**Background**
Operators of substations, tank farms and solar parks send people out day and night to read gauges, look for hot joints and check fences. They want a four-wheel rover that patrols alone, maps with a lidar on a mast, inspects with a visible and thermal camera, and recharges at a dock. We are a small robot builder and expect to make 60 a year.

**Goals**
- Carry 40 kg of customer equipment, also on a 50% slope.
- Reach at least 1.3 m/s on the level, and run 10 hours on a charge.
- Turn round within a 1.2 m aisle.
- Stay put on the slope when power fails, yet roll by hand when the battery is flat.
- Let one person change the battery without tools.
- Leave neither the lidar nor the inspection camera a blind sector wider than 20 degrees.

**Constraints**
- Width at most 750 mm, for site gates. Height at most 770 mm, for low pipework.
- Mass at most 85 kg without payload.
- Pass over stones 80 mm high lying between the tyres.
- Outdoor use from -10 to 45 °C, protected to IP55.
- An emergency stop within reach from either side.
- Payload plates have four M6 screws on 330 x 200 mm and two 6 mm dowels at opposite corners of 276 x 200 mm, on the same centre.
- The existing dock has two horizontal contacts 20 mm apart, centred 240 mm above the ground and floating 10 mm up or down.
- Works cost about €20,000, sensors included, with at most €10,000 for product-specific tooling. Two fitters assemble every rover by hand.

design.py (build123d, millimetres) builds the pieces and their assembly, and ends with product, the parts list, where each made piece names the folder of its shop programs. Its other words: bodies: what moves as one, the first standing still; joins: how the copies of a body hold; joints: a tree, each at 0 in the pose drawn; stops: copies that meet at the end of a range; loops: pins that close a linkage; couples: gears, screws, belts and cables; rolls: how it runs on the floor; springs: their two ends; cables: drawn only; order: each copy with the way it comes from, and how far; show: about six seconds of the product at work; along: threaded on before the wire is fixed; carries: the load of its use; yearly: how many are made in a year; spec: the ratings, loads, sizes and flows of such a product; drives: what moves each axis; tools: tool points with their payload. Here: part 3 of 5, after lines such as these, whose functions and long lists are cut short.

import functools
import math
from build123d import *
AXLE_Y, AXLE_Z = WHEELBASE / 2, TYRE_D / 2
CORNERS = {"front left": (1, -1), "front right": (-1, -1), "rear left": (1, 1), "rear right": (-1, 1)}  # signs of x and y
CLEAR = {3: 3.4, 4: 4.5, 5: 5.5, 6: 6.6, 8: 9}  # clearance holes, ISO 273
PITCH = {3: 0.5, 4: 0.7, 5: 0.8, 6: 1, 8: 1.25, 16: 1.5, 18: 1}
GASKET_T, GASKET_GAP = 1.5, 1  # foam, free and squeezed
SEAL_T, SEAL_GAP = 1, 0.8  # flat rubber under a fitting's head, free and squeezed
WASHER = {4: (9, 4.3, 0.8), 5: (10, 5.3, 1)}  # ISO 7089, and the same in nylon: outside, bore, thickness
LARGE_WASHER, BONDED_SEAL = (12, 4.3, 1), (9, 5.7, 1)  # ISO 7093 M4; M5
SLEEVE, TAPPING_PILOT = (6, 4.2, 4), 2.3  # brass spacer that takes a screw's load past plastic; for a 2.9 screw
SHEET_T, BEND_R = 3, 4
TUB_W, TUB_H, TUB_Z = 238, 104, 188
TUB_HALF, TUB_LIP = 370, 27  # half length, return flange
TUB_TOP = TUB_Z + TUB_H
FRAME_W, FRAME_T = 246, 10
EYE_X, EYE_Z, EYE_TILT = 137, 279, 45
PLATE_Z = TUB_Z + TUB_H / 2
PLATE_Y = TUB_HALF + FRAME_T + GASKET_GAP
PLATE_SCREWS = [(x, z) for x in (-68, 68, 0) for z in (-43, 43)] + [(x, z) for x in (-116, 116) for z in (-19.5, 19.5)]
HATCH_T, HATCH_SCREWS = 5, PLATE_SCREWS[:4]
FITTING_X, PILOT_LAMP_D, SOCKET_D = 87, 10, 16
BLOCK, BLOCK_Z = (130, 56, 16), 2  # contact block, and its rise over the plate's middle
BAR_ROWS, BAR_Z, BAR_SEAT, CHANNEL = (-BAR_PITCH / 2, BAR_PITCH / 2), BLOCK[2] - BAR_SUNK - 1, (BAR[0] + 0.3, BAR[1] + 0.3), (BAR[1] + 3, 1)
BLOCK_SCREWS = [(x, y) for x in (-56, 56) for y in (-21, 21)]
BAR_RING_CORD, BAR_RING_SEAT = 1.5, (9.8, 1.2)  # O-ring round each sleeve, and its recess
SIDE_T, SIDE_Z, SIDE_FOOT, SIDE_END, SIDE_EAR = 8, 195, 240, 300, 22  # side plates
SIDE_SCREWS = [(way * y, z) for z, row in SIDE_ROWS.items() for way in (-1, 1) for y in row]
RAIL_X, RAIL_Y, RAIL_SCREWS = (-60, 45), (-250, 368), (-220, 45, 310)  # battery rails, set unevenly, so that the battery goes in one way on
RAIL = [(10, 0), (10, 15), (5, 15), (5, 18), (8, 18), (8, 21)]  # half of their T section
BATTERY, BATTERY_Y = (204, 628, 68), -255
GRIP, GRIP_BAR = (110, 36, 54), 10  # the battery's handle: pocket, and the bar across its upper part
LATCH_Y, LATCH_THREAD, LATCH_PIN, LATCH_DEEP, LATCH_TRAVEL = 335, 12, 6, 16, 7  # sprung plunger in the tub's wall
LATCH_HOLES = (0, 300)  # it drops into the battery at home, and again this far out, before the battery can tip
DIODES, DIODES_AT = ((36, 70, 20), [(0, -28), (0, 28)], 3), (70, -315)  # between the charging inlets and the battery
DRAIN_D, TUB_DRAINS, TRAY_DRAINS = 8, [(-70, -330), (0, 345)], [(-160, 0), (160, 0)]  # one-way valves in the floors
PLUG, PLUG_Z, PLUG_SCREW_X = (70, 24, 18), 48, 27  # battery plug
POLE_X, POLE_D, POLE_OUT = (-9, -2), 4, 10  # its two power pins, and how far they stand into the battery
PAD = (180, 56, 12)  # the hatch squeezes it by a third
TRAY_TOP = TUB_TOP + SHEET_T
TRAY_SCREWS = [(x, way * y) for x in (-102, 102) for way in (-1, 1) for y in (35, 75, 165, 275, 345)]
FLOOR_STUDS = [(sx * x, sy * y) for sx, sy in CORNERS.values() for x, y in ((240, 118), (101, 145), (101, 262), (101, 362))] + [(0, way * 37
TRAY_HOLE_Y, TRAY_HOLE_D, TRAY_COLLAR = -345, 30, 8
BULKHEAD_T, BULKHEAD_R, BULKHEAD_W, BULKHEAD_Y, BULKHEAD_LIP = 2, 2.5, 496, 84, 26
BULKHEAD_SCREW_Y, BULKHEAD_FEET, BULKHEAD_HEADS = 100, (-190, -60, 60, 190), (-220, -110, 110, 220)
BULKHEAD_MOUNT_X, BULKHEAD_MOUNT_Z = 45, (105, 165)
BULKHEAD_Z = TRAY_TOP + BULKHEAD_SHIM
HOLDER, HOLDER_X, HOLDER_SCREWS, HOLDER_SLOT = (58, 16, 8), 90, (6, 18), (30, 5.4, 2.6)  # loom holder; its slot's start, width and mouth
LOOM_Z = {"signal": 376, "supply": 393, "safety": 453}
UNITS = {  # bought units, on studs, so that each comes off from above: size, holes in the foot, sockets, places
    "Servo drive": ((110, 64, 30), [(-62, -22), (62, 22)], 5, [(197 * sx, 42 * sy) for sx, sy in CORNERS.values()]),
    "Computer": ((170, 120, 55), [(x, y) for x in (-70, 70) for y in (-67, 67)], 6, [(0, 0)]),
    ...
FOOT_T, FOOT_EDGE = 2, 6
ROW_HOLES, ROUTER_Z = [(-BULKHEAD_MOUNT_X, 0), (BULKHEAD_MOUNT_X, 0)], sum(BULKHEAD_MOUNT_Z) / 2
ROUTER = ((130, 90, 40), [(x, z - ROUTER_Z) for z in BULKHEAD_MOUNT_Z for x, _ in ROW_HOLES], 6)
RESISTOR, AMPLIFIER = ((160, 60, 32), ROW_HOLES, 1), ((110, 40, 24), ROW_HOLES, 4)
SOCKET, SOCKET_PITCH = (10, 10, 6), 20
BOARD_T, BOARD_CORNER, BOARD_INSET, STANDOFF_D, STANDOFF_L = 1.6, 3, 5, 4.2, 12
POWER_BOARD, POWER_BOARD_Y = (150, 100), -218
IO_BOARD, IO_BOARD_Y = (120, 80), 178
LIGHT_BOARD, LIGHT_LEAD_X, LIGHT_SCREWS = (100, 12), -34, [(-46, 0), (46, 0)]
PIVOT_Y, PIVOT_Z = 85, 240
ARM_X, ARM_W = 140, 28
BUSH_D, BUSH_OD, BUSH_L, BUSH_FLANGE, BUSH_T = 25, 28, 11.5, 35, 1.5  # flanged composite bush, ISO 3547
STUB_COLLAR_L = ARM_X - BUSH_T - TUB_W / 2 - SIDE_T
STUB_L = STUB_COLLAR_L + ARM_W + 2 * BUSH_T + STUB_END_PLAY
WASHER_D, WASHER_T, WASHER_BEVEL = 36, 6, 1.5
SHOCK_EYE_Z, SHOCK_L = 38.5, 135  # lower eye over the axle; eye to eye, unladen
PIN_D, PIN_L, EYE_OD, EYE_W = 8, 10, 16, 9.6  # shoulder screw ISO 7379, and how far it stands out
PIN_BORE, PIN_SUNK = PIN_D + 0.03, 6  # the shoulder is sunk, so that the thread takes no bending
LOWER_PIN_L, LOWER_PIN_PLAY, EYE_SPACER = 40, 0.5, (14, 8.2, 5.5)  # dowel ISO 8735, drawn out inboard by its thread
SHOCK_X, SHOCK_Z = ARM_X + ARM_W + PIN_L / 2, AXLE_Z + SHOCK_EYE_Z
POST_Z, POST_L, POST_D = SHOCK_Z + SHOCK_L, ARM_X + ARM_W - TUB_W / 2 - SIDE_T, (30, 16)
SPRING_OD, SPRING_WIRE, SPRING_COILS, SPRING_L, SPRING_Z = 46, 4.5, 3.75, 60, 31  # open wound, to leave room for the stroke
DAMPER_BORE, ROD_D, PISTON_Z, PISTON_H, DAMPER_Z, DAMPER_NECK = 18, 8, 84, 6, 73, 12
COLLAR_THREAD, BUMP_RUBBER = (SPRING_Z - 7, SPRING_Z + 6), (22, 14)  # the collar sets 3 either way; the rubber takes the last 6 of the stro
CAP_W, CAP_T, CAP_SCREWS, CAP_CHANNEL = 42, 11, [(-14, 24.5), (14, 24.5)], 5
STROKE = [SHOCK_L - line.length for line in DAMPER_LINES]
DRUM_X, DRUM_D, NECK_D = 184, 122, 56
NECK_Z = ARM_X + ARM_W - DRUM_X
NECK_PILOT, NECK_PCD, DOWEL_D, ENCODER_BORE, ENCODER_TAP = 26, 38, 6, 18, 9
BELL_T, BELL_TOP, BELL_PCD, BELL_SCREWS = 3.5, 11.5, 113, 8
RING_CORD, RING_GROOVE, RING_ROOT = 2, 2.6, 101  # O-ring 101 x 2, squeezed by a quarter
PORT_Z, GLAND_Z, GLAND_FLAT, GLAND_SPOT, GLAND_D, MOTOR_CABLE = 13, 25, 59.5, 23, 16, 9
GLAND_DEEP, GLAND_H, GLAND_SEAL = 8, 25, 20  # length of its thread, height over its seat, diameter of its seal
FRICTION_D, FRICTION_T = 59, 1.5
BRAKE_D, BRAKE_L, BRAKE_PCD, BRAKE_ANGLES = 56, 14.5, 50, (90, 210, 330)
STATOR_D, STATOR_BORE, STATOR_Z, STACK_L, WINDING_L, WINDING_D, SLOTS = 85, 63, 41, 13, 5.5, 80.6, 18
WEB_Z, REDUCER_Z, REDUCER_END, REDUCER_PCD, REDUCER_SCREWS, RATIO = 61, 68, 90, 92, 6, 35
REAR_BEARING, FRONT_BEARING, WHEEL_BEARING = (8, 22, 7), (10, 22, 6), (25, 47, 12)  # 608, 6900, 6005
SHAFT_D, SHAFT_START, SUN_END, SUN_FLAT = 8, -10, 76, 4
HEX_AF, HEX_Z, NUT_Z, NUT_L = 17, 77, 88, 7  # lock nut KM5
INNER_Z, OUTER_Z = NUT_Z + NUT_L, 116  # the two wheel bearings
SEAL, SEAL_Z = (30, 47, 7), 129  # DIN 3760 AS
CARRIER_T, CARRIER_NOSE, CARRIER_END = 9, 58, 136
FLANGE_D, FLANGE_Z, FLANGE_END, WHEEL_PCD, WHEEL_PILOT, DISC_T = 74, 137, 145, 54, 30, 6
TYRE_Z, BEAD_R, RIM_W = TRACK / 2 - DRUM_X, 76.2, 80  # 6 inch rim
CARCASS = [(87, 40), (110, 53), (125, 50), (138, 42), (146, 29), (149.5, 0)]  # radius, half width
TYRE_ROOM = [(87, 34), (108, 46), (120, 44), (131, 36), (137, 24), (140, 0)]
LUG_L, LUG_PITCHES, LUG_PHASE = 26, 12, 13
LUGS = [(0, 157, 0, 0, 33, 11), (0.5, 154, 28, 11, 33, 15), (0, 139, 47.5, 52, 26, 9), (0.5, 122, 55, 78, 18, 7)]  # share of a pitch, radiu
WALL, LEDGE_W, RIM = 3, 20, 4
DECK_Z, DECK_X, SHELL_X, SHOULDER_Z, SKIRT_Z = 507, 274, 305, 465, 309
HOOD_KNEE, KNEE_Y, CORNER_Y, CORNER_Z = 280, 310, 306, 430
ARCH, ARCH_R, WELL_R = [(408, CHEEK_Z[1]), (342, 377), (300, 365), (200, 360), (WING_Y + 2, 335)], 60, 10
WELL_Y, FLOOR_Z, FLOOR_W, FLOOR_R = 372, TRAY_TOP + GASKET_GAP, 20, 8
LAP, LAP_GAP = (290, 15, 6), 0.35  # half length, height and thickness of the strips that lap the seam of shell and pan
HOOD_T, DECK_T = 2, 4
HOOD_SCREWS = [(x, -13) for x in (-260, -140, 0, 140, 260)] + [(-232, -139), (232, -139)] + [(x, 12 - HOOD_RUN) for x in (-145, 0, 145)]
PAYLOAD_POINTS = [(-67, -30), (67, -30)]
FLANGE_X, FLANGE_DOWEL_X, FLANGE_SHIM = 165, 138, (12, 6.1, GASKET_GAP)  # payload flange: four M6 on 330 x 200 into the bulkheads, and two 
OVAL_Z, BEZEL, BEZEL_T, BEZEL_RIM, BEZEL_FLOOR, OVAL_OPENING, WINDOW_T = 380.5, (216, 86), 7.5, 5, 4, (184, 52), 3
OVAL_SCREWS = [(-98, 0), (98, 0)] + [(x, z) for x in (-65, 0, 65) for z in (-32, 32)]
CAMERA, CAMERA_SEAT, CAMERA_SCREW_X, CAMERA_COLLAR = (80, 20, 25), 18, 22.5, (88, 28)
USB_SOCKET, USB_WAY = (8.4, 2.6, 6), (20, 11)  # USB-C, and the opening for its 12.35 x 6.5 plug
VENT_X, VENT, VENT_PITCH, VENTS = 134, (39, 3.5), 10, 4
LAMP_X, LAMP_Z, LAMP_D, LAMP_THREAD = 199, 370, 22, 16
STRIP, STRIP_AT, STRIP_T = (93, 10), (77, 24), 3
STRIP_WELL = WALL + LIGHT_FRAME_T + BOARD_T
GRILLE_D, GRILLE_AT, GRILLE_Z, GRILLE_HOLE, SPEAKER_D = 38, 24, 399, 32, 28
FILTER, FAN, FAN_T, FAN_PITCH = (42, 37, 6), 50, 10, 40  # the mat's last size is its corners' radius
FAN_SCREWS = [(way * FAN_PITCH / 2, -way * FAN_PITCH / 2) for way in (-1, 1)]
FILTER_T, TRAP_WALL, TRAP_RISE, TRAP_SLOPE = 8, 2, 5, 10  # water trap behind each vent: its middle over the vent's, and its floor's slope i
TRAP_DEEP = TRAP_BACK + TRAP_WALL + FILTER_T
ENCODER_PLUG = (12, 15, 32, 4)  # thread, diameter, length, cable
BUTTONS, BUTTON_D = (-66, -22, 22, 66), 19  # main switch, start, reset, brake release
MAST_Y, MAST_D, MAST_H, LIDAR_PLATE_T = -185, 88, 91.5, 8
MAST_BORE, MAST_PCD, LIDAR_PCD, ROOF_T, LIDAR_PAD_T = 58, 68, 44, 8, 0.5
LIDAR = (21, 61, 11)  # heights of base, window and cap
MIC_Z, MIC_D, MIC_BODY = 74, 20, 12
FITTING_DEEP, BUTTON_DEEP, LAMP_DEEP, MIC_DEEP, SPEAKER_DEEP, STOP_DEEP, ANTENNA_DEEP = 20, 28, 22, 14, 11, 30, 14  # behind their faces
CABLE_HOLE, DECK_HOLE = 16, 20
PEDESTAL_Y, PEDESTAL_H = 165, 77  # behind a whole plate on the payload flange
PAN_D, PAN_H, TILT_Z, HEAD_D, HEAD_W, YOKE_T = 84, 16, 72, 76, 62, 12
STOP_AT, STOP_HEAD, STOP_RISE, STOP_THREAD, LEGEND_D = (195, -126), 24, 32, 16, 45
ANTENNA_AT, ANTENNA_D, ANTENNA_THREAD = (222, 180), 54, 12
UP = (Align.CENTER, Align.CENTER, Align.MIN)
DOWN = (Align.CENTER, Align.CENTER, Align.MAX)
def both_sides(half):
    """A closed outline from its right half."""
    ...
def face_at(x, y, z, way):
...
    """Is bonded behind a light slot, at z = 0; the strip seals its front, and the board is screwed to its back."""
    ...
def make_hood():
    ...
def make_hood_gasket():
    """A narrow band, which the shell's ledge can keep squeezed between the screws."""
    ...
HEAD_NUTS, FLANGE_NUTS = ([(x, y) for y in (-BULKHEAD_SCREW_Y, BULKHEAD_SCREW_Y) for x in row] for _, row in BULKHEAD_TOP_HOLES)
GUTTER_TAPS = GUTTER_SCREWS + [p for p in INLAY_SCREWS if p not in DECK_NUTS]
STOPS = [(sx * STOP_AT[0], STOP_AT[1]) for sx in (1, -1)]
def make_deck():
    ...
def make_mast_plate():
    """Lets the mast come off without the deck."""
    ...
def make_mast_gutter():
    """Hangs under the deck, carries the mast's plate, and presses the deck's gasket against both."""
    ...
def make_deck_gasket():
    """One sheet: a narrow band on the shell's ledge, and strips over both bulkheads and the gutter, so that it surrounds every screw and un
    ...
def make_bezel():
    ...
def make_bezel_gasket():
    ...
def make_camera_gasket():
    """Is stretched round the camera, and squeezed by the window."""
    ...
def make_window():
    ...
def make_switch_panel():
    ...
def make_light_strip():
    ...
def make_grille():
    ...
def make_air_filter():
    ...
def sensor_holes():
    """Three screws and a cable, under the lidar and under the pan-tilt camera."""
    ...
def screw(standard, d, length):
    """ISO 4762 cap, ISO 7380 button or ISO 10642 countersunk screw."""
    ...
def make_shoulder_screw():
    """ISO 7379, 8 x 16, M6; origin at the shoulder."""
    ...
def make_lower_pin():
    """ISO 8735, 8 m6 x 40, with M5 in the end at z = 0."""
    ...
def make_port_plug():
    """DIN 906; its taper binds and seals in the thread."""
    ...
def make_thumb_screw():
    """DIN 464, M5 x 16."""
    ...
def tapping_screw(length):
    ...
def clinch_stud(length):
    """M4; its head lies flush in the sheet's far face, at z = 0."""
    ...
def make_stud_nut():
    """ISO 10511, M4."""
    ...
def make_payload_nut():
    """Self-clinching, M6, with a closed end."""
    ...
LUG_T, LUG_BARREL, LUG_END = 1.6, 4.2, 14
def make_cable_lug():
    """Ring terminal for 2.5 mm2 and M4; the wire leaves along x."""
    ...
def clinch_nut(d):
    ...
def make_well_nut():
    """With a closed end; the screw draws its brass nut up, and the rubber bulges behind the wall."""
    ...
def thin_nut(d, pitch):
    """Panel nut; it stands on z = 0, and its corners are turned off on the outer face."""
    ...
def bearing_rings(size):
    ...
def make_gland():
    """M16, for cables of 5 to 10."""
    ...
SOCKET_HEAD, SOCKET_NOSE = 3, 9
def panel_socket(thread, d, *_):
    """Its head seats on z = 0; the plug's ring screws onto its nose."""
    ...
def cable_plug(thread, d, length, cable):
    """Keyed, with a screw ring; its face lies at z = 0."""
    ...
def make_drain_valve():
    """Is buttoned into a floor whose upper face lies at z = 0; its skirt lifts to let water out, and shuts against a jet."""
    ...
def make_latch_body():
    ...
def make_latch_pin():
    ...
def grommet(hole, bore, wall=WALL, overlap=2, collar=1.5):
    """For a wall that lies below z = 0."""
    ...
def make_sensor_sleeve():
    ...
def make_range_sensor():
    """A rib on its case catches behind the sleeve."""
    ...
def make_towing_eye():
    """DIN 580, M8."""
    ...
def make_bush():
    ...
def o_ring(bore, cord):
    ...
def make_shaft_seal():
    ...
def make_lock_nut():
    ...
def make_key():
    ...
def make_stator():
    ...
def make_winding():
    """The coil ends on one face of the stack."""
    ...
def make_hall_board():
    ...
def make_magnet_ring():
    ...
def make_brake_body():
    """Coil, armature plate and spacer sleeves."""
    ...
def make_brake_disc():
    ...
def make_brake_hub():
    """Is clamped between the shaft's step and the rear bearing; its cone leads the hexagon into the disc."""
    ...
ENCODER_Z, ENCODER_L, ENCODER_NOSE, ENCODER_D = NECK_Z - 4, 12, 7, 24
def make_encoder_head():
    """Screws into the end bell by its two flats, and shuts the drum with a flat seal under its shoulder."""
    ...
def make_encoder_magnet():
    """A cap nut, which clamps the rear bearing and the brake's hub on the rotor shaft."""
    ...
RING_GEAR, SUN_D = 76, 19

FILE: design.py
def make_reducer_ring():
    with BuildPart() as gear:
        add(ring(2 * SPIGOT_R, RING_GEAR, REDUCER_Z, REDUCER_END))
        with Locations(*REDUCER_HOLES):
            Hole(CLEAR[5] / 2)
    return gear.part


def make_reducer_sun():
    with BuildPart() as sun:
        add(ring(SUN_D, FRONT_BEARING[0], REDUCER_Z + 0.5, SUN_END))
        with Locations((0, SUN_FLAT, REDUCER_Z + 0.5)):
            Box(SHAFT_D, 2, SUN_END - REDUCER_Z - 0.5, align=(Align.CENTER, Align.MIN, Align.MIN))
    return sun.part


def make_reducer_carrier():
    """Planets and both stages' carriers, as one."""
    with BuildPart() as carrier:
        with BuildSketch(Plane.XY.offset(HEX_Z - 0.5)):
            Circle(RING_GEAR / 2 - 0.1)
            RegularPolygon(HEX_AF / 2 + 0.03, 6, major_radius=False, mode=Mode.SUBTRACT)
        extrude(amount=NUT_Z - HEX_Z - 0.5)
        with Locations((0, 0, REDUCER_Z + 0.5)), PolarLocations((RING_GEAR + SUN_D) / 4, 3):
            Cylinder((RING_GEAR - SUN_D) / 4 - 0.15, HEX_Z - REDUCER_Z - 1, align=UP)
    return carrier.part


def damper_eye(z, neck):
    with BuildPart(mode=Mode.PRIVATE) as eye:
        with BuildSketch(Plane.YZ):
            with Locations((0, z + neck / 2)):
                Rectangle(EYE_OD, abs(neck))
            with Locations((0, z)):
                Circle(EYE_OD / 2)
                Circle(PIN_D / 2 + 0.03, mode=Mode.SUBTRACT)
        extrude(amount=EYE_W / 2, both=True)
    return eye.part


def make_damper_body():
    """Origin in the rod's eye; the piston rests on its rebound buffer at full droop, and keeps 2 clear of its room's end at full bump."""
    seat, rod, bore, top = SPRING_Z + SPRING_L, ROD_D / 2 + 0.03, DAMPER_BORE / 2 + 0.03, SHOCK_L - DAMPER_NECK
    guide, start, end = SPRING_OD / 2 - SPRING_WIRE - 0.5, PISTON_Z + STROKE[0], PISTON_Z + PISTON_H + STROKE[1] + 2
    with BuildPart() as body:
        add(revolved([(rod, DAMPER_Z), (12, DAMPER_Z), (12, seat - 3), (guide, seat - 3), (guide, seat), (SPRING_OD / 2, seat), (SPRING_OD / 2, seat + 3), (19, seat + 9), (19, top - 2), (17, top),
                      (0, top), (0, end), (bore, end), (bore, start), (rod, start)]))
        add(damper_eye(SHOCK_L, -DAMPER_NECK - 1))
    return body.part


def make_damper_rod():
    with BuildPart() as rod:
        add(solid_round([(10, COLLAR_THREAD[0]), (10, COLLAR_THREAD[1]), (ROD_D / 2, COLLAR_THREAD[1]), (ROD_D / 2, PISTON_Z), (DAMPER_BORE / 2, PISTON_Z), (DAMPER_BORE / 2, PISTON_Z + PISTON_H)]))
        add(damper_eye(0, COLLAR_THREAD[0] + 1))
    return rod.part


def make_bump_rubber():
    r, height = BUMP_RUBBER[0] / 2, BUMP_RUBBER[1]
    return revolved([(ROD_D / 2, 0), (r, 0), (r, height / 2), (r - 3, height), (ROD_D / 2, height)])


def make_spring_collar():
    guide = SPRING_OD / 2 - SPRING_WIRE - 0.5
    return revolved([(10, SPRING_Z - 4), (SPRING_OD / 2 - 2, SPRING_Z - 4), (SPRING_OD / 2, SPRING_Z - 2), (SPRING_OD / 2, SPRING_Z), (guide, SPRING_Z), (guide, SPRING_Z + 3), (10, SPRING_Z + 3)])


# ======== Wheel
def tyre_body(half):
    bead, *wall = half
    with BuildPart(mode=Mode.PRIVATE) as body:
        with BuildSketch(Plane.XZ):
            with BuildLine():
                ThreePointArc(bead, *wall[:2])
                ThreePointArc(*wall[1:4])
                Line(bead, (BEAD_R, bead[1]))
                mirror(about=Plane.XZ)
                ThreePointArc(wall[3], wall[4], (wall[3][0], -wall[3][1]))
                Line((BEAD_R, bead[1]), (BEAD_R, -bead[1]))
            make_face()
        revolve(axis=Axis.Z)
    return body.part


def lug(width):
    """Two bars back to back, each with a notch, which together make an H."""
    half, tall = width / 2, LUG_L / 2
    with BuildSketch(mode=Mode.PRIVATE) as bars:
        with PolarLocations(0, 2):
            Polygon(*both_sides([(0.9 * half, 1.2), (half, tall), (0.58 * half, tall), (0.25 * half, 0.62 * tall)]), align=None)
    return bars.sketch


def make_tyre():
    with BuildPart(mode=Mode.PRIVATE) as pitch:
        for share, radius, across, lean, width, depth in LUGS:
            for side in (1, -1) if across else (1,):
                top = Plane((radius, 0, side * across), x_dir=(0, 0, 1), z_dir=(1, 0, 0)).rotated((0, -side * lean, 0))
                extrude(Rot(0, 0, LUG_PHASE + share * 360 / LUG_PITCHES) * top.location * lug(width), -depth)
    with BuildPart() as tyre:
        add(tyre_body(CARCASS))
        add(tyre_body(TYRE_ROOM), mode=Mode.SUBTRACT)
        with PolarLocations(0, LUG_PITCHES):
            add(pitch.part)
    return tyre.part


def make_rim():
    w, seat = RIM_W / 2, FLANGE_END - TYRE_Z
    hub, well = FLANGE_D / 2 + 2, BEAD_R - 3
    with BuildPart() as rim:
        add(revolved([(WHEEL_PILOT / 2, seat), (hub - 1, seat), (well, w - 6), (well, -w - 3), (BEAD_R + 10, -w - 3), (BEAD_R + 10, -w), (BEAD_R, -w), (BEAD_R, w), (BEAD_R + 10, w), (BEAD_R + 10, w + 3),
                      (well, w + 3), (well - 2, w), (hub + 2, seat + DISC_T), (WHEEL_PILOT / 2, seat + DISC_T)]))
        with PolarLocations(56, 8, 22.5):
            Hole(8)
        with Locations(*[(x, y, seat + DISC_T) for x, y in WHEEL_HOLES]):
            add(countersunk(8, DISC_T), mode=Mode.SUBTRACT)
        with Locations(face_at(well - 5, 0, w - 1, (-0.3, 0, 1))):
            Cylinder(4, 18, align=UP)  # valve
    return rim.part


# ======== Sensors and fittings
def sensor_taps():
    """Tapped holes and cable outlet in the underside of the lidar and of the pan-tilt camera."""
    with BuildPart(mode=Mode.PRIVATE) as taps:
        with Locations(*LIDAR_HOLES):
            Cylinder(4 / 2, 9, align=UP)
        Cylinder(5, 6, align=UP)
    return taps.part


def make_lidar_base():
    with BuildPart() as base:
        Cylinder(MAST_D / 2, LIDAR[0], align=UP)
        with BuildSketch(*[Plane.XY.offset(z) for z in (5, 10, 15)]):  # cooling grooves
            Circle(MAST_D / 2 + 1)
            Circle(MAST_D / 2 - 1.5, mode=Mode.SUBTRACT)
            Rectangle(38, MAST_D, align=(Align.CENTER, Align.MAX), mode=Mode.SUBTRACT)
        extrude(amount=1.5, mode=Mode.SUBTRACT)
        add(sensor_taps(), mode=Mode.SUBTRACT)
    return base.part


def make_lidar_cap():
    with BuildPart() as cap:
        Cylinder(MAST_D / 2, LIDAR[2], align=UP)
        fillet(cap.edges().group_by(Axis.Z)[-1], 3)
    return cap.part


def make_lidar_pad():
    with BuildPart() as pad:
        Cylinder(MAST_D / 2 - 1, 1.2 * LIDAR_PAD_T, align=UP)
        extrude(sensor_holes(), LIDAR_PLATE_T, mode=Mode.SUBTRACT)
    return pad.part


def make_pan_base():
    with BuildPart() as base:
        add(revolved([(0, 0), (PAN_D / 2, 0), (PAN_D / 2, PAN_H), (15, PAN_H), (15, 8), (0, 8)]))
        add(sensor_taps(), mode=Mode.SUBTRACT)
    return base.part


def make_pan_yoke():
    with BuildPart() as yoke:
        add(solid_round([(14.95, 8), (14.95, PAN_H + 0.5), (PAN_D / 2, PAN_H + 0.5), (PAN_D / 2, PAN_H + 10), (PAN_D / 2 - 3, PAN_H + 13)]))
        with BuildSketch(Plane.YZ.offset(HEAD_W / 2 + 0.5), Plane.YZ.offset(-HEAD_W / 2 - 0.5 - YOKE_T)):
            Polygon(*both_sides([(14, PAN_H + 4), (24, TILT_Z)]), align=None)
            with Locations((0, TILT_Z)):
                Circle(24)
        extrude(amount=YOKE_T)
        with Locations(face_at(0, 0, TILT_Z, (1, 0, 0))):
            Cylinder(8.05, HEAD_W + YOKE_T, mode=Mode.SUBTRACT)
    return yoke.part


def make_tilt_head():
    with BuildPart() as head:
        with Locations(face_at(0, 0, TILT_Z, (1, 0, 0))):
            Cylinder(HEAD_D / 2, HEAD_W)
            fillet(head.edges().filter_by(GeomType.CIRCLE), 6)
            Cylinder(8, HEAD_W + YOKE_T - 1)
        with BuildSketch(Plane.XZ):
            with Locations((0, TILT_Z)):
                SlotOverall(HEAD_W - 4, 32)
        extrude(amount=HEAD_D / 2 + 1)
        with Locations(*[face_at(x, -HEAD_D / 2 - 1, TILT_Z, (0, -1, 0)) for x in (-13, 13)]):
            Hole(11, 4)  # the visible and the thermal lens
    return head.part


def make_depth_camera():
    with BuildPart() as camera:
        with BuildSketch():
            SlotOverall(*CAMERA[:2])
        extrude(amount=CAMERA[2])
        with BuildSketch(Plane.XY.offset(CAMERA[2])):
            SlotOverall(CAMERA[0] - 5, CAMERA[1] - 5)
        extrude(amount=-2, mode=Mode.SUBTRACT)
        with GridLocations(2 * CAMERA_SCREW_X, 0, 2, 1):
            Cylinder(3 / 2, 7, align=UP, mode=Mode.SUBTRACT)
        with BuildSketch():
            SlotOverall(*USB_SOCKET[:2])
        extrude(amount=USB_SOCKET[2], mode=Mode.SUBTRACT)
    return camera.part


def make_camera_glass():
    with BuildPart() as glass:
        with BuildSketch():
            SlotOverall(CAMERA[0] - 5, CAMERA[1] - 5)
        extrude(amount=1.6)
        with Locations(*[(x, 0, 1.6) for x in (-29, -9, 19, 31)]):
            Hole(4, 0.8)  # imagers and projector
    return glass.part


def panel_fitting(head, rise, body, deep, dish=0):
    """A round fitting whose head seats on z = 0; dish is the diameter of the hollow in its face."""
    with BuildPart(mode=Mode.PRIVATE) as fitting:
        add(solid_round([(body / 2, -deep), (body / 2, 0), (head / 2, 0), (head / 2, 0.6 * rise), (head / 2 - 0.4 * min(rise, 4), rise)]))
        if dish:
            with Locations((0, 0, rise)):
                Hole(dish / 2, 1)
    return fitting.part


def make_charge_socket():
    with BuildPart() as part:
        add(panel_fitting(24, 8, SOCKET_D, FITTING_DEEP))
        with Locations((0, 0, 8)):
            Cylinder(3, 2, align=UP)
        with Locations((0, -13, 4)):
            Box(4, 10, 3)  # the cap's strap
    return part.part


def make_stop_body():
    r = STOP_THREAD / 2
    with BuildPart() as body:
        add(solid_round([(r, -STOP_DEEP), (r, 0), (12, 0), (12, 3), (10, 7), (10, STOP_RISE - 17)]))
        with Locations((0, 0, -STOP_DEEP)), GridLocations(6, 7, 2, 2):
            Box(2.8, 0.5, 6, align=DOWN)  # tabs of its two contacts
    return body.part


def make_stop_head():
    with BuildPart() as head:
        add(solid_round([(9, STOP_RISE - 17), (9, STOP_RISE - 14.5), (STOP_HEAD / 2, STOP_RISE - 14.5), (STOP_HEAD / 2, STOP_RISE - 0.5)]))
        fillet(head.edges().group_by(Axis.Z)[-1], 3)
    return head.part


def make_antenna():
    r = ANTENNA_D / 2
    return solid_round([(ANTENNA_THREAD / 2, -ANTENNA_DEEP), (ANTENNA_THREAD / 2, 0), (r, 0), (r, 2), (r - 7, 3), (r - 9, 7)])


def make_fan():
    with BuildPart() as fan:
        with BuildSketch():
            RectangleRounded(FAN, FAN, 4)
            Circle(FAN / 2 - 1.5, mode=Mode.SUBTRACT)
            Circle(11)
            with PolarLocations(17, 7):
                Rectangle(16, 7, rotation=20)
            with GridLocations(FAN_PITCH, FAN_PITCH, 2, 2):
                Circle(4.3 / 2, mode=Mode.SUBTRACT)
        extrude(amount=FAN_T)
    return fan.part


def socket_row(size, count):
    """Along the longer side of a unit's top."""
    pitch = min(SOCKET_PITCH, max(size[:2]) // count)
    row = [(k - (count - 1) / 2) * pitch for k in range(count)]
    return [(at, 0) if size[0] >= size[1] else (0, at) for at in row]


def case(size, holes, sockets=0, fins=0):
    """A bought electrical unit, with a row of keyed sockets between cooling fins; holes beyond its case lie in a foot, the others are tapped from below."""
    reach = [max(abs(hole[k]) for hole in holes) for k in (0, 1)]
    with BuildPart(mode=Mode.PRIVATE) as unit:
        with BuildSketch():
            RectangleRounded(*size[:2], 3)
        extrude(amount=size[2])
        if fins:
            long, short = sorted(size[:2], reverse=True)
            with Locations(Pos(0, 0, size[2]) * Rot(0, 0, 90 * (size[0] < size[1]))), GridLocations(long / (fins + 1), short / 2 + SOCKET[0], fins, 2):
                Box(long / (fins + 1) / 2, short / 2 - SOCKET[0], 6, align=DOWN, mode=Mode.SUBTRACT)
        if sockets:
            with Locations(*[(x, y, size[2]) for x, y in socket_row(size, sockets)]):
                Box(*SOCKET, align=DOWN, mode=Mode.SUBTRACT)
        if any(2 * far > side for far, side in zip(reach, size)):
            with BuildSketch():
                RectangleRounded(*(max(side, 2 * (far + FOOT_EDGE)) for far, side in zip(reach, size)), 3)
                with Locations(*holes):
                    Circle(CLEAR[4] / 2, mode=Mode.SUBTRACT)
            extrude(amount=FOOT_T)
        else:
            with Locations(*holes):
                Cylinder(4 / 2, 8, align=UP, mode=Mode.SUBTRACT)
    return unit.part


PLUG_HOLES = [(x, 0) for x in (-PLUG_SCREW_X, PLUG_SCREW_X)]
BATTERY_Z = SHEET_T + RAIL[1][1]


def make_battery_plug():
    with BuildPart() as plug:
        add(case(PLUG, PLUG_HOLES))
        with Locations(*[(x, 0) for x in POLE_X]):
            Hole(POLE_D / 2)
    return plug.part


def make_plug_pin():
    tip = PLUG[2] + POLE_OUT
    return solid_round([(POLE_D / 2, 0), (POLE_D / 2, tip - 1), (POLE_D / 2 - 1, tip)])

def make_battery():
    """Origin on the tub's underside, at the battery's front face."""
    with BuildPart() as battery:
        with BuildSketch(Plane.XZ):
            with Locations((0, BATTERY_Z + BATTERY[2] / 2)):
                RectangleRounded(BATTERY[0], BATTERY[2], 5)
            with Locations(*[(x, SHEET_T) for x in RAIL_X]):
                Polygon(*both_sides([(x + 0.4, z + play) for (x, z), play in zip(RAIL[2:], (0, -0.4, -0.4, 0.4))]), align=None, mode=Mode.SUBTRACT)
        extrude(amount=-BATTERY[1])
        with Locations((0, 0, SHEET_T + PLUG_Z)):
            Box(PLUG[0] + 1, 2 * PLUG[2] + 1, PLUG[1] + 1, mode=Mode.SUBTRACT)
        with Locations(*[face_at(x, PLUG[2], SHEET_T + PLUG_Z, (0, -1, 0)) for x in POLE_X]):
            Hole(POLE_D / 2, POLE_OUT + 2)  # its sprung sockets
        with Locations((0, BATTERY[1], BATTERY_Z + BATTERY[2] / 2)):
            Box(*GRIP, align=(Align.CENTER, Align.MAX, Align.CENTER), mode=Mode.SUBTRACT)
            with Locations((0, 0, GRIP[2] / 2 - 1.5 * GRIP_BAR)):
                Box(GRIP[0], GRIP_BAR, GRIP_BAR, align=(Align.CENTER, Align.MAX, Align.CENTER))  # handle, with 34 of room under it
        with Locations(*[face_at(BATTERY[0] / 2, LATCH_Y - BATTERY_Y - out, TUB_H / 2, (1, 0, 0)) for out in LATCH_HOLES]):
            Hole(LATCH_PIN / 2 + 1, LATCH_TRAVEL)
    return battery.part


# ======== Places
SIGNS = list(CORNERS.values())
FLIP = Rot(180, 0, 0)
DRIVES = [Plane((sx * DRUM_X, sy * AXLE_Y, AXLE_Z), x_dir=(0, sx, 0), z_dir=(sx, 0, 0)).location for sx, sy in SIGNS]
WHEELS = [drive * Pos(0, 0, TYRE_Z) for drive in DRIVES]
ARMS = [Plane((sx * (ARM_X + ARM_W / 2), sy * AXLE_Y, AXLE_Z), x_dir=(0, -sy, 0), z_dir=(-sy, 0, 0)).location for sx, sy in SIGNS]
CAPS = [Plane((sx * ARM_X, sy * AXLE_Y, AXLE_Z), x_dir=(0, -sx, 0), z_dir=(-sx, 0, 0)).location for sx, sy in SIGNS]
STUBS = [face_at(sx * (TUB_W / 2 + SIDE_T), sy * PIVOT_Y, PIVOT_Z, (sx, 0, 0)) for sx, sy in SIGNS]
POSTS = [face_at(sx * (TUB_W / 2 + SIDE_T), sy * AXLE_Y, POST_Z, (sx, 0, 0)) for sx, sy in SIGNS]
SHOCKS = [Pos(sx * SHOCK_X, sy * AXLE_Y, SHOCK_Z) for sx, sy in SIGNS]
SIDES = [Plane((sx * TUB_W / 2, 0, 0), x_dir=(0, sx, 0), z_dir=(sx, 0, 0)).location for sx in (1, -1)]
TURNS = [Rot(0, 0, 0), Rot(0, 0, 180)]  # the front, and the same at the rear
FRAMES = [turn * Plane((0, -TUB_HALF, PLATE_Z), x_dir=(1, 0, 0), z_dir=(0, -1, 0)).location for turn in TURNS]
NOSE_PLATE, HATCH = (frame * Pos(0, 0, PLATE_Y - TUB_HALF) for frame in FRAMES)
CONTACT_BLOCK = NOSE_PLATE * Pos(0, BLOCK_Z, SHEET_T)
BRACKET_AT = Pos(0, BATTERY_Y, TUB_Z + SHEET_T)
PLUG_AT = BRACKET_AT * Plane((0, 0, PLUG_Z), x_dir=(1, 0, 0), z_dir=(0, 1, 0)).location
LATCH_AT = face_at(TUB_W / 2, LATCH_Y, PLATE_Z, (1, 0, 0))
DIODE_AT = Pos(*DIODES_AT, TUB_Z + SHEET_T)
BULKHEADS = [turn * Pos(0, BULKHEAD_Y, BULKHEAD_Z) for turn in TURNS[::-1]]
WEBS = [at * Plane((0, BULKHEAD_T, 0), x_dir=(-1, 0, 0), z_dir=(0, 1, 0)).location for at in BULKHEADS]
AMPLIFIER_AT, RESISTOR_AT, ROUTER_AT = *(WEBS[0] * Pos(0, z) for z in BULKHEAD_MOUNT_Z), WEBS[1] * Pos(0, ROUTER_Z)
HOLDERS = [Plane((sx * HOLDER_X, sy * (BULKHEAD_Y + BULKHEAD_T), LOOM_Z[loom]), x_dir=(sx, 0, 0), z_dir=(0, sy, 0)).location
           for sy in (-1, 1) for sx, looms in ((1, ("signal", "safety")), (-1, LOOM_Z)) for loom in looms]
PANEL = TAIL_FACE * Pos(0, 0, BEZEL_FLOOR)
SEALED = Pos(0, 0, SEAL_GAP)  # a fitting's head stands this far off its panel
PILOT_AT, SOCKET_AT = (NOSE_PLATE * Pos(x, 0, SHEET_T) for x in (-FITTING_X, FITTING_X))
SWITCHES = [PANEL * Pos(x, 0, WINDOW_T) for x in BUTTONS]
GLANDS = [drive * face_at(0, GLAND_FLAT, GLAND_Z, (0, 1, 0)) for drive in DRIVES]
LIVE_SCREWS, OTHER_SCREWS = BAR_SCREWS[::2], BAR_SCREWS[1::2]
CAMERA_AT = NOSE_FACE * Pos(0, 0, -CAMERA_SEAT)
TRAPS = [face * Pos(x, TRAP_RISE, -WALL - TRAP_DEEP) for face in FACES for x in (-VENT_X, VENT_X)]
FANS = [at * Pos(0, 0, -FAN_T) for at in TRAPS[2:]]
LAPS = [turn * up_to(FLANK.offset(-WALL), ARCH[2][1] + LAP_GAP, CORNER_Y).location * Pos(0, -ARCH[2][1], -LAP[2]) for turn in TURNS]
PLUGGED = SEAL_GAP + SOCKET_HEAD  # a plug's face stands this far off the floor pan
DECK_UNDER = DECK_Z - DECK_T
MAST = Pos(0, MAST_Y, DECK_Z)
MIC_AT = MAST * face_at(0, 2 - MAST_D / 2, MIC_Z, (0, -1, 0))
LIDAR_AT = MAST * Pos(0, 0, MAST_H + LIDAR_PLATE_T + LIDAR_PAD_T)
PAN_Z = DECK_Z + PEDESTAL_H
PAN_AT = Pos(0, PEDESTAL_Y, PAN_Z)
BOARD_Z = TUB_TOP + STANDOFF_L


def on(frames, points=((0, 0),), z=0, under=False):
    """A place at each point of each frame, at this height; under turns it over."""
    frames = frames if isinstance(frames, list) else [frames]
    return [frame * Pos(x, y, z) * (FLIP if under else Pos()) for frame in frames for x, y in points]


def units(name):
    return [Pos(x, y, TRAY_TOP) for x, y in UNITS[name][3]]


def copies(shape, places):
    return [place * shape for place in places]


if __name__ == "__main__":
    level = Pos()
    button_m4x8, button_m4x10, button_m4x12, sunk_m4x10 = screw("ISO7380", 4, 8), screw("ISO7380", 4, 10), screw("ISO7380", 4, 12), screw("ISO10642", 4, 10)
    washer_m4, washer_m5, large_washer, sleeve, stud_nut = washer(*WASHER[4]), washer(*WASHER[5]), washer(*LARGE_WASHER), washer(*SLEEVE), make_stud_nut()
    drum_ring, short_tapper, payload_nut = o_ring(RING_ROOT, RING_CORD), tapping_screw(9.5), make_payload_nut()
    rear_inner, rear_outer = bearing_rings(REAR_BEARING)
    front_inner, front_outer = bearing_rings(FRONT_BEARING)
    wheel_inner, wheel_outer = bearing_rings(WHEEL_BEARING)
    winding, insert_m4 = make_winding(), ring(INSERT[4][0], 4, -INSERT[4][1], 0)
    wheel_bearings = [drive * Pos(0, 0, z) for drive in DRIVES for z in (INNER_Z, OUTER_Z)]
    assembly = Compound(children=[
        Pos(0, 0, TUB_Z) * make_tub(),  # Chassis tub-1
        *copies(make_end_frame(), FRAMES),  # End frame
        *copies(clinch_nut(4), on(level, TRAY_SCREWS, TUB_TOP - SHEET_T, under=True)),  # Tray nut
        *copies(clinch_nut(6), on(SIDES, SIDE_SCREWS, -SHEET_T, under=True)),  # Side nut
        *copies(make_rail(), on(level, [(x, 0) for x in RAIL_X], TUB_Z + SHEET_T)),  # Battery rail
        *copies(washer_m4, on(level, RAIL_HOLES, TUB_Z, under=True)),  # Rail sealing washer
        *copies(button_m4x12, on(level, RAIL_HOLES, TUB_Z - WASHER[4][2], under=True)),  # Rail screw, thread lock
        DIODE_AT * case(*DIODES),  # Charge diode module-1
        *copies(washer_m4, on(level, DIODE_HOLES, TUB_Z, under=True)),  # Diode sealing washer
        *copies(button_m4x10, on(level, DIODE_HOLES, TUB_Z - WASHER[4][2], under=True)),  # Diode screw, thread lock
        *copies(make_drain_valve(), on(level, TUB_DRAINS, TUB_Z + SHEET_T) + on(level, TRAY_DRAINS, TRAY_TOP)),  # Drain valve
        BRACKET_AT * make_plug_bracket(),  # Plug bracket-1
        *copies(clinch_nut(5), on(level, BRACKET_HOLES, TUB_Z + 2 * SHEET_T)),  # Bracket nut
        *copies(washer_m5, on(level, BRACKET_HOLES, TUB_Z, under=True)),  # Bracket sealing washer
        *copies(screw("ISO7380", 5, 10), on(level, BRACKET_HOLES, TUB_Z - WASHER[5][2], under=True)),  # Bracket screw, thread lock
        PLUG_AT * make_battery_plug(),  # Battery plug-1
        *copies(make_plug_pin(), on(PLUG_AT, [(x, 0) for x in POLE_X])),  # Battery contact pin
        *copies(button_m4x8, on(PLUG_AT, PLUG_HOLES, -SHEET_T, under=True)),  # Plug screw, thread lock
        Pos(0, BATTERY_Y, TUB_Z) * make_battery(),  # Battery-1
        LATCH_AT * washer(17, LATCH_THREAD, SEAL_T),  # Battery latch seal-1
        LATCH_AT * SEALED * make_latch_body(),  # Battery latch body-1
        LATCH_AT * SEALED * make_latch_pin(),  # Battery latch pin-1
        LATCH_AT * Pos(0, 0, -SHEET_T) * FLIP * thin_nut(LATCH_THREAD, 1),  # Battery latch nut-1
        *copies(make_side_plate(), SIDES),  # Side plate
        *copies(screw("ISO7380", 6, 16), on(SIDES, SIDE_SCREWS, SIDE_T)),  # Side screw, thread lock
        *copies(make_stub_axle(), STUBS),  # Stub axle
        *copies(screw("ISO10642", 6, 18), on(STUBS, STUB_SCREWS, -SIDE_T, under=True)),  # Stub screw, thread lock
        *copies(make_shock_post(), POSTS),  # Shock post
        *copies(screw("ISO10642", 8, 20), on(POSTS, z=-SIDE_T, under=True)),  # Post screw, thread lock
        *copies(make_towing_eye(), [at * Rot(0, 0, EYE_TILT) for at in on(FRAMES, EYES, FRAME_T)]),  # Towing eye, thread lock
        FRAMES[0] * Pos(0, 0, FRAME_T) * make_nose_gasket(),  # Nose gasket-1
        *copies(washer_m5, on(NOSE_PLATE, PLATE_SCREWS, under=True) + on(HATCH, HATCH_SCREWS, under=True)),  # Stop washer
        NOSE_PLATE * make_nose_plate(),  # Nose plate-1
        *copies(screw("ISO7380", 5, 12), on(NOSE_PLATE, PLATE_SCREWS, SHEET_T)),  # Nose screw, thread lock
        CONTACT_BLOCK * make_contact_block(),  # Contact block-1
        CONTACT_BLOCK * make_block_gasket(),  # Block gasket-1
        *copies(washer_m4, on(CONTACT_BLOCK, BLOCK_SCREWS, -SHEET_T, under=True)),  # Block sealing washer
        *copies(button_m4x12, on(CONTACT_BLOCK, BLOCK_SCREWS, -SHEET_T - WASHER[4][2], under=True)),  # Block screw
        *copies(make_contact_bar(), on(CONTACT_BLOCK, [(0, y) for y in BAR_ROWS], BAR_Z)),  # Contact bar
        *copies(sleeve, on(CONTACT_BLOCK, BAR_SCREWS, GASKET_GAP)),  # Bar sleeve
        *copies(o_ring(SLEEVE[0], BAR_RING_CORD), on(CONTACT_BLOCK, BAR_SCREWS, BAR_Z - BAR_RING_SEAT[1] + BAR_RING_CORD / 2)),  # Bar O-ring
        *copies(make_cable_lug(), on(CONTACT_BLOCK, LIVE_SCREWS, GASKET_GAP, under=True)),  # Cable lug
        *copies(button_m4x12, on(CONTACT_BLOCK, LIVE_SCREWS, GASKET_GAP - LUG_T, under=True)),  # Terminal screw, thread lock
        *copies(button_m4x10, on(CONTACT_BLOCK, OTHER_SCREWS, GASKET_GAP, under=True)),  # Bar screw, thread lock
        PILOT_AT * washer(14, PILOT_LAMP_D, SEAL_T),  # Pilot lamp seal-1
        PILOT_AT * SEALED * panel_fitting(14, 2, PILOT_LAMP_D, FITTING_DEEP, 8),  # Pilot lamp-1
        PILOT_AT * SEALED * solid_round([(4, 1), (4, 2), (2.5, 3)]),  # Pilot lamp lens-1
        PILOT_AT * Pos(0, 0, -SHEET_T) * FLIP * thin_nut(PILOT_LAMP_D, 0.75),  # Pilot lamp nut-1
        SOCKET_AT * washer(24, SOCKET_D, SEAL_T),  # Charge socket seal-1
        SOCKET_AT * SEALED * make_charge_socket(),  # Charge socket-1
        SOCKET_AT * Pos(0, 0, -SHEET_T) * FLIP * thin_nut(SOCKET_D, 1),  # Charge socket nut-1
        FRAMES[1] * Pos(0, 0, FRAME_T) * make_hatch_gasket(),  # Hatch gasket-1
        HATCH * make_hatch(),  # Battery hatch-1
        HATCH * Pos(0, 0, -PAD[2]) * make_battery_pad(),  # Battery pad-1
        *copies(washer_m5, on(HATCH, HATCH_SCREWS, HATCH_T)),  # Hatch sealing washer
        *copies(make_thumb_screw(), on(HATCH, HATCH_SCREWS, HATCH_T + WASHER[5][2])),  # Hatch screw

        *copies(make_swing_arm(), ARMS),  # Swing arm
        *copies(make_bush(), [at * place for at in STUBS for place in (Pos(0, 0, STUB_COLLAR_L + BUSH_T) * FLIP, Pos(0, 0, STUB_COLLAR_L + BUSH_T + ARM_W))]),  # Pivot bush
        *copies(make_axle_washer(), on(STUBS, z=STUB_L)),  # Axle washer
        *copies(screw("ISO10642", 8, 20), on(STUBS, z=STUB_L + WASHER_T)),  # Axle screw, thread lock
        *copies(make_damper_body(), SHOCKS),  # Damper body
        *copies(make_damper_rod(), SHOCKS),  # Damper rod
        *copies(make_bump_rubber(), on(SHOCKS, z=COLLAR_THREAD[1])),  # Bump rubber
        *copies(make_spring(), on(SHOCKS, z=SPRING_Z)),  # Suspension spring
        *copies(make_spring_collar(), SHOCKS),  # Spring collar
        *copies(make_lower_pin(), on(DRIVES, [(0, SHOCK_EYE_Z)], -LOWER_PIN_PLAY - LOWER_PIN_L)),  # Lower shock pin
        *copies(washer(*EYE_SPACER), on(DRIVES, [(0, SHOCK_EYE_Z)], -LOWER_PIN_PLAY - EYE_SPACER[2])),  # Eye spacer
        *copies(make_shoulder_screw(), on(POSTS, z=POST_L - PIN_SUNK)),  # Upper shock pin, thread lock
        *copies(make_encoder_cap(), CAPS),  # Encoder cap
        *copies(screw("ISO7380", 4, 16), on(CAPS, CAP_SCREWS, CAP_T - 2.5)),  # Cap screw, thread lock
        *copies(screw("ISO4762", 6, 40), on(CAPS, NECK_SCREWS)),  # Neck screw, thread lock
        *copies(solid_round([(2.4, 0), (DOWEL_D / 2, 0.6), (DOWEL_D / 2, 13.4), (2.4, 14)]), on(DRIVES, [DOWEL_AT], NECK_Z - 7.5)),  # Neck dowel

        *copies(make_end_bell(), DRIVES),  # End bell
        *copies(button_m4x12, on(DRIVES, BELL_HOLES, under=True)),  # Bell screw, thread lock
        *copies(drum_ring, on(DRIVES, z=BELL_GROOVE_Z + RING_GROOVE / 2)),  # Bell O-ring
        *copies(rear_inner, on(DRIVES, z=REAR_BEARING_Z)),  # Rear bearing inner ring
        *copies(rear_outer, on(DRIVES, z=REAR_BEARING_Z)),  # Rear bearing outer ring
        *copies(make_friction_plate(), on(DRIVES, z=BELL_TOP - FRICTION_T)),  # Friction plate
        *copies(make_brake_body(), on(DRIVES, z=BELL_TOP)),  # Brake body
        *copies(make_brake_disc(), on(DRIVES, z=BELL_TOP)),  # Brake disc
        *copies(make_brake_hub(), on(DRIVES, z=BELL_TOP)),  # Brake hub
        *copies(screw("ISO7380", 3, 20), on(DRIVES, BRAKE_HOLES, BELL_TOP + BRAKE_L)),  # Brake screw, thread lock
        *copies(make_rotor_shaft(), DRIVES),  # Rotor shaft
        *copies(make_key(), on(DRIVES, z=KEY_Z)),  # Brake key
        *copies(make_rotor_hub(), DRIVES),  # Rotor hub
        *copies(make_magnet_ring(), on(DRIVES, z=STATOR_Z)),  # Motor rotor
        *copies(make_encoder_magnet(), DRIVES),  # Encoder magnet
        *copies(washer(ENCODER_D, ENCODER_BORE, SEAL_T), on(DRIVES, z=ENCODER_Z - SEAL_T)),  # Encoder head seal
        *copies(make_encoder_head(), on(DRIVES, z=-SEAL_GAP)),  # Encoder head
        *copies(make_drum(), DRIVES),  # Motor drum
        *copies(make_stator(), on(DRIVES, z=STATOR_Z)),  # Motor stator
        *copies(winding, [at * place for at in DRIVES for place in (Pos(0, 0, STATOR_Z) * FLIP, Pos(0, 0, STATOR_Z + STACK_L))]),  # Motor winding
        *copies(make_hall_board(), on(DRIVES, z=STATOR_Z - WINDING_L)),  # Motor Hall board
        *copies(front_inner, on(DRIVES, z=WEB_Z)),  # Front bearing inner ring
        *copies(front_outer, on(DRIVES, z=WEB_Z)),  # Front bearing outer ring
        *copies(make_port_plug(), [at * face_at(way * (DRUM_D / 2 - 0.5), 0, PORT_Z, (way, 0, 0)) for at in DRIVES for way in (1, -1)]),  # Port plug, thread lock
        *copies(washer(GLAND_SEAL, GLAND_D, SEAL_T), GLANDS),  # Motor gland seal
        *copies(make_gland(), on(GLANDS, z=SEAL_GAP)),  # Motor gland
        *copies(make_reducer_ring(), DRIVES),  # Reducer ring
        *copies(make_reducer_sun(), DRIVES),  # Reducer sun
        *copies(make_reducer_carrier(), DRIVES),  # Reducer carrier
        *copies(make_bearing_carrier(), DRIVES),  # Bearing carrier
        *copies(drum_ring, on(DRIVES, z=CARRIER_GROOVE_Z + RING_GROOVE / 2)),  # Carrier O-ring
        *copies(washer(*BONDED_SEAL), on(DRIVES, REDUCER_HOLES, REDUCER_END + CARRIER_T)),  # Bonded seal
        *copies(screw("ISO4762", 5, 40), on(DRIVES, REDUCER_HOLES, REDUCER_END + CARRIER_T + BONDED_SEAL[2])),  # Reducer screw, thread lock
        *copies(wheel_inner, wheel_bearings),  # Wheel bearing inner ring
        *copies(wheel_outer, wheel_bearings),  # Wheel bearing outer ring
        *copies(make_bearing_spacer(), on(DRIVES, z=OUTER_Z - SPACER_L)),  # Bearing spacer
        *copies(make_shaft_seal(), on(DRIVES, z=SEAL_Z)),  # Shaft seal
        *copies(make_output_shaft(), DRIVES),  # Output shaft
        *copies(make_lock_nut(), on(DRIVES, z=NUT_Z)),  # Bearing lock nut
        *copies(make_rim(), WHEELS),  # Rim
        *copies(make_tyre(), WHEELS),  # Tyre
        *copies(screw("ISO10642", 8, 14), on(DRIVES, WHEEL_HOLES, FLANGE_END + DISC_T)),  # Wheel screw, thread lock

        Pos(0, 0, TUB_TOP) * make_tray(),  # Tray-1
        *copies(sunk_m4x10, on(level, TRAY_SCREWS, TRAY_TOP)),  # Tray screw, thread lock
        *copies(clinch_stud(12), on(level, UNIT_STUDS, TUB_TOP)),  # Unit stud
        *copies(clinch_stud(15), on(level, FLOOR_STUDS, TUB_TOP)),  # Floor stud
        *copies(clinch_stud(15), on(level, BULKHEAD_STUDS, TUB_TOP)),  # Bulkhead stud
        Pos(0, TRAY_HOLE_Y, TRAY_TOP) * grommet(TRAY_HOLE_D, TRAY_HOLE_D - 5, collar=TRAY_COLLAR),  # Tray grommet-1
        *copies(make_bulkhead_shim(), on(level, [(0, -BULKHEAD_SCREW_Y), (0, BULKHEAD_SCREW_Y)], TRAY_TOP)),  # Bulkhead shim
        *copies(make_bulkhead(), BULKHEADS),  # Bulkhead
        *copies(stud_nut, on(level, BULKHEAD_STUDS, BULKHEAD_Z + BULKHEAD_T)),  # Foot nut
        *copies(clinch_nut(4), on(level, HEAD_NUTS, SEAT_Z - BULKHEAD_T, under=True)),  # Bulkhead nut
        *copies(payload_nut, on(level, FLANGE_NUTS, SEAT_Z - BULKHEAD_T, under=True)),  # Flange nut
        *copies(make_loom_holder(), HOLDERS),  # Loom holder
        *copies(short_tapper, on(HOLDERS, [(x, 0) for x in HOLDER_SCREWS], -BULKHEAD_T, under=True)),  # Holder screw
        *copies(stud_nut, on(level, UNIT_STUDS, TRAY_TOP + FOOT_T)),  # Unit nut
        *copies(case(*UNITS["Servo drive"][:3], fins=9), units("Servo drive")),  # Servo drive
        *copies(case(*UNITS["Computer"][:3], fins=15), units("Computer")),  # Computer
        *copies(case(*UNITS["Inertial unit"][:3]), units("Inertial unit")),  # Inertial unit
        *copies(case(*UNITS["Contactor"][:3]), units("Contactor")),  # Contactor
        *copies(case(*UNITS["Converter 24 V"][:3], fins=6), units("Converter 24 V")),  # Converter 24 V
        *copies(case(*UNITS["Converter 12 V"][:3], fins=6), units("Converter 12 V")),  # Converter 12 V
        *copies(case(*UNITS["Safety relay"][:3]), units("Safety relay")),  # Safety relay
        *copies(case(*UNITS["Brake release pack"][:3]), units("Brake release pack")),  # Brake release pack
        ROUTER_AT * case(*ROUTER),  # Router-1
        RESISTOR_AT * case(*RESISTOR, fins=11),  # Braking resistor-1
        AMPLIFIER_AT * case(*AMPLIFIER),  # Audio amplifier-1
        *copies(button_m4x8, on(WEBS, BULKHEAD_MOUNTS, -BULKHEAD_T, under=True)),  # Web screw, thread lock
        *copies(ring(STANDOFF_D, 3, 0, STANDOFF_L), on(level, STANDOFFS, TUB_TOP)),  # Standoff
        Pos(0, POWER_BOARD_Y, BOARD_Z) * make_power_board(),  # Power board-1
        Pos(0, IO_BOARD_Y, BOARD_Z) * make_io_board(),  # IO board-1
        *copies(screw("ISO7380", 3, 8), on(level, STANDOFFS, BOARD_Z + BOARD_T)),  # Board screw

        Pos(0, 0, TRAY_TOP) * make_floor_gasket(),  # Floor gasket-1
        make_floor_pan(),  # Floor pan-1
        *copies(make_lap_strip(), LAPS),  # Lap strip
        *copies(sleeve, on(level, FLOOR_STUDS, TRAY_TOP)),  # Floor sleeve
        *copies(large_washer, on(level, FLOOR_STUDS, FLOOR_Z + WALL)),  # Floor washer
        *copies(stud_nut, on(level, FLOOR_STUDS, FLOOR_Z + WALL + LARGE_WASHER[2])),  # Floor nut
        make_shell(),  # Shell-1
        *copies(make_well_nut(), WELL_NUTS),  # Well nut
        NOSE_FACE * Pos(0, 0, -WALL) * make_camera_housing(),  # Camera housing-1
        TAIL_FACE * Pos(0, 0, -WALL) * make_fan_frame(),  # Fan frame-1
        *copies(ring(INSERT[3][0], 3, -INSERT[3][1], 0), on(FACES, OVAL_SCREWS, -WALL)),  # Bezel insert
        *copies(make_bezel_gasket(), FACES + on(FACES, z=BEZEL_FLOOR - GASKET_GAP)),  # Bezel gasket
        *copies(make_bezel(), FACES),  # Bezel
        NOSE_FACE * Pos(0, 0, BEZEL_FLOOR) * make_window(),  # Oval window-1
        PANEL * make_switch_panel(),  # Switch panel-1
        *copies(screw("ISO7380", 3, 14), on(FACES, OVAL_SCREWS, BEZEL_FLOOR + WINDOW_T)),  # Bezel screw
        *copies(washer(22, BUTTON_D, SEAL_T), SWITCHES),  # Panel switch seal
        *copies(panel_fitting(22, 2, BUTTON_D, BUTTON_DEEP, 14), on(SWITCHES, z=SEAL_GAP)),  # Panel switch
        *copies(thin_nut(BUTTON_D, 1), on(SWITCHES, z=-WINDOW_T, under=True)),  # Panel switch nut
        CAMERA_AT * make_depth_camera(),  # Depth camera-1
        CAMERA_AT * Pos(0, 0, CAMERA[2] - 2) * make_camera_glass(),  # Depth camera glass-1
        NOSE_FACE * Pos(0, 0, BEZEL_FLOOR - GASKET_GAP) * make_camera_gasket(),  # Camera gasket-1
        *copies(screw("ISO7380", 3, 8), on(CAMERA_AT, [(-CAMERA_SCREW_X, 0), (CAMERA_SCREW_X, 0)], -WALL, under=True)),  # Camera screw
        *copies(washer(LAMP_D, LAMP_THREAD, SEAL_T), LAMPS),  # Spot lamp seal
        *copies(panel_fitting(LAMP_D, 4, LAMP_THREAD, LAMP_DEEP, 16), on(LAMPS, z=SEAL_GAP)),  # Spot lamp
        *copies(solid_round([(8, 3), (8, 4), (6, 5.5), (3, 6.2)]), on(LAMPS, z=SEAL_GAP)),  # Spot lamp lens

        *copies(thin_nut(LAMP_THREAD, 1), on(LAMPS, z=-WALL, under=True)),  # Spot lamp nut
        *copies(make_sensor_sleeve(), SONARS),  # Sensor sleeve
        *copies(make_range_sensor(), SONARS),  # Range sensor
        *copies(make_air_filter(), TRAPS),  # Air filter
        *copies(make_fan(), FANS),  # Fan
        *copies(tapping_screw(16), on(FANS, FAN_SCREWS, under=True)),  # Fan screw
        *copies(make_light_frame(), on(STRIPS, z=-WALL)),  # Light frame
        *copies(make_light_board(), on(STRIPS, z=-STRIP_WELL)),  # Light board
        *copies(short_tapper, on(STRIPS, LIGHT_SCREWS, -STRIP_WELL, under=True)),  # Light screw
        *copies(make_light_strip(), on(STRIPS, z=-STRIP_T)),  # Light strip
        *copies(make_grille(), GRILLES),  # Grille
        *copies(solid_round([(8, -SPEAKER_DEEP), (8, -7), (SPEAKER_D / 2, -4), (SPEAKER_D / 2, 0)]), GRILLES),  # Speaker
        *copies(washer(GLAND_SEAL, GLAND_D, SEAL_T), MOTOR_ENTRIES),  # Entry gland seal
        *copies(make_gland(), on(MOTOR_ENTRIES, z=SEAL_GAP)),  # Entry gland
        *copies(thin_nut(GLAND_D, PITCH[GLAND_D]), on(MOTOR_ENTRIES, z=-WALL, under=True)),  # Entry gland nut
        *copies(washer(ENCODER_PLUG[1], ENCODER_PLUG[0], SEAL_T), ENCODER_ENTRIES),  # Encoder socket seal
        *copies(panel_socket(*ENCODER_PLUG), on(ENCODER_ENTRIES, z=SEAL_GAP)),  # Encoder socket
        *copies(thin_nut(ENCODER_PLUG[0], 1), on(ENCODER_ENTRIES, z=-WALL, under=True)),  # Encoder socket nut
        *copies(cable_plug(*ENCODER_PLUG), on(ENCODER_ENTRIES, z=PLUGGED)),  # Encoder plug
        *copies(make_hood_gasket(), on(HOODS, z=HOOD_SEAT)),  # Hood gasket
        *copies(make_hood(), on(HOODS, z=-HOOD_T)),  # Hood
        *copies(screw("ISO7380", 4, 14), on(HOODS, HOOD_SCREWS)),  # Hood screw
        Pos(0, 0, SEAT_Z) * make_deck_gasket(),  # Deck gasket-1
        Pos(0, 0, DECK_UNDER) * make_deck(),  # Deck-1
        Pos(0, 0, DECK_UNDER) * make_mast_plate(),  # Mast plate-1
        Pos(0, 0, SEAT_Z - DECK_T) * make_mast_gutter(),  # Mast gutter-1
        *copies(washer_m5, on(level, HEAD_NUTS + GUTTER_TAPS, SEAT_Z)),  # Deck stop washer
        *copies(sunk_m4x10, on(level, GUTTER_TAPS, DECK_Z)),  # Gutter screw, thread lock
        *copies(washer(*FLANGE_SHIM), on(level, FLANGE_NUTS, SEAT_Z)),  # Flange shim
        *copies(solid_round([(CLEAR[6] / 2 - 0.4, 0), (CLEAR[6] / 2, 0.8), (CLEAR[6] / 2, DECK_T)]), on(level, FLANGE_NUTS, DECK_UNDER)),  # Flange plug
        *copies(screw("ISO10642", 4, 16), on(level, DECK_NUTS, DECK_Z)),  # Deck screw
        *copies(sunk_m4x10, on(level, HEAD_NUTS, DECK_Z)),  # Bulkhead screw, thread lock
        *copies(grommet(DECK_HOLE, DECK_HOLE - 5, DECK_T, 1), on(level, [(0, PEDESTAL_Y), (0, MAST_Y)], DECK_Z)),  # Deck grommet
        *copies(payload_nut, on(level, PAYLOAD_POINTS, DECK_UNDER, under=True)),  # Payload nut
        *copies(screw("ISO7380", 6, 10), on(level, PAYLOAD_POINTS, DECK_Z)),  # Payload screw
        *copies(washer(LEGEND_D, STOP_HEAD + 0.4, 0.5), on(level, STOPS, DECK_Z)),  # Stop legend plate
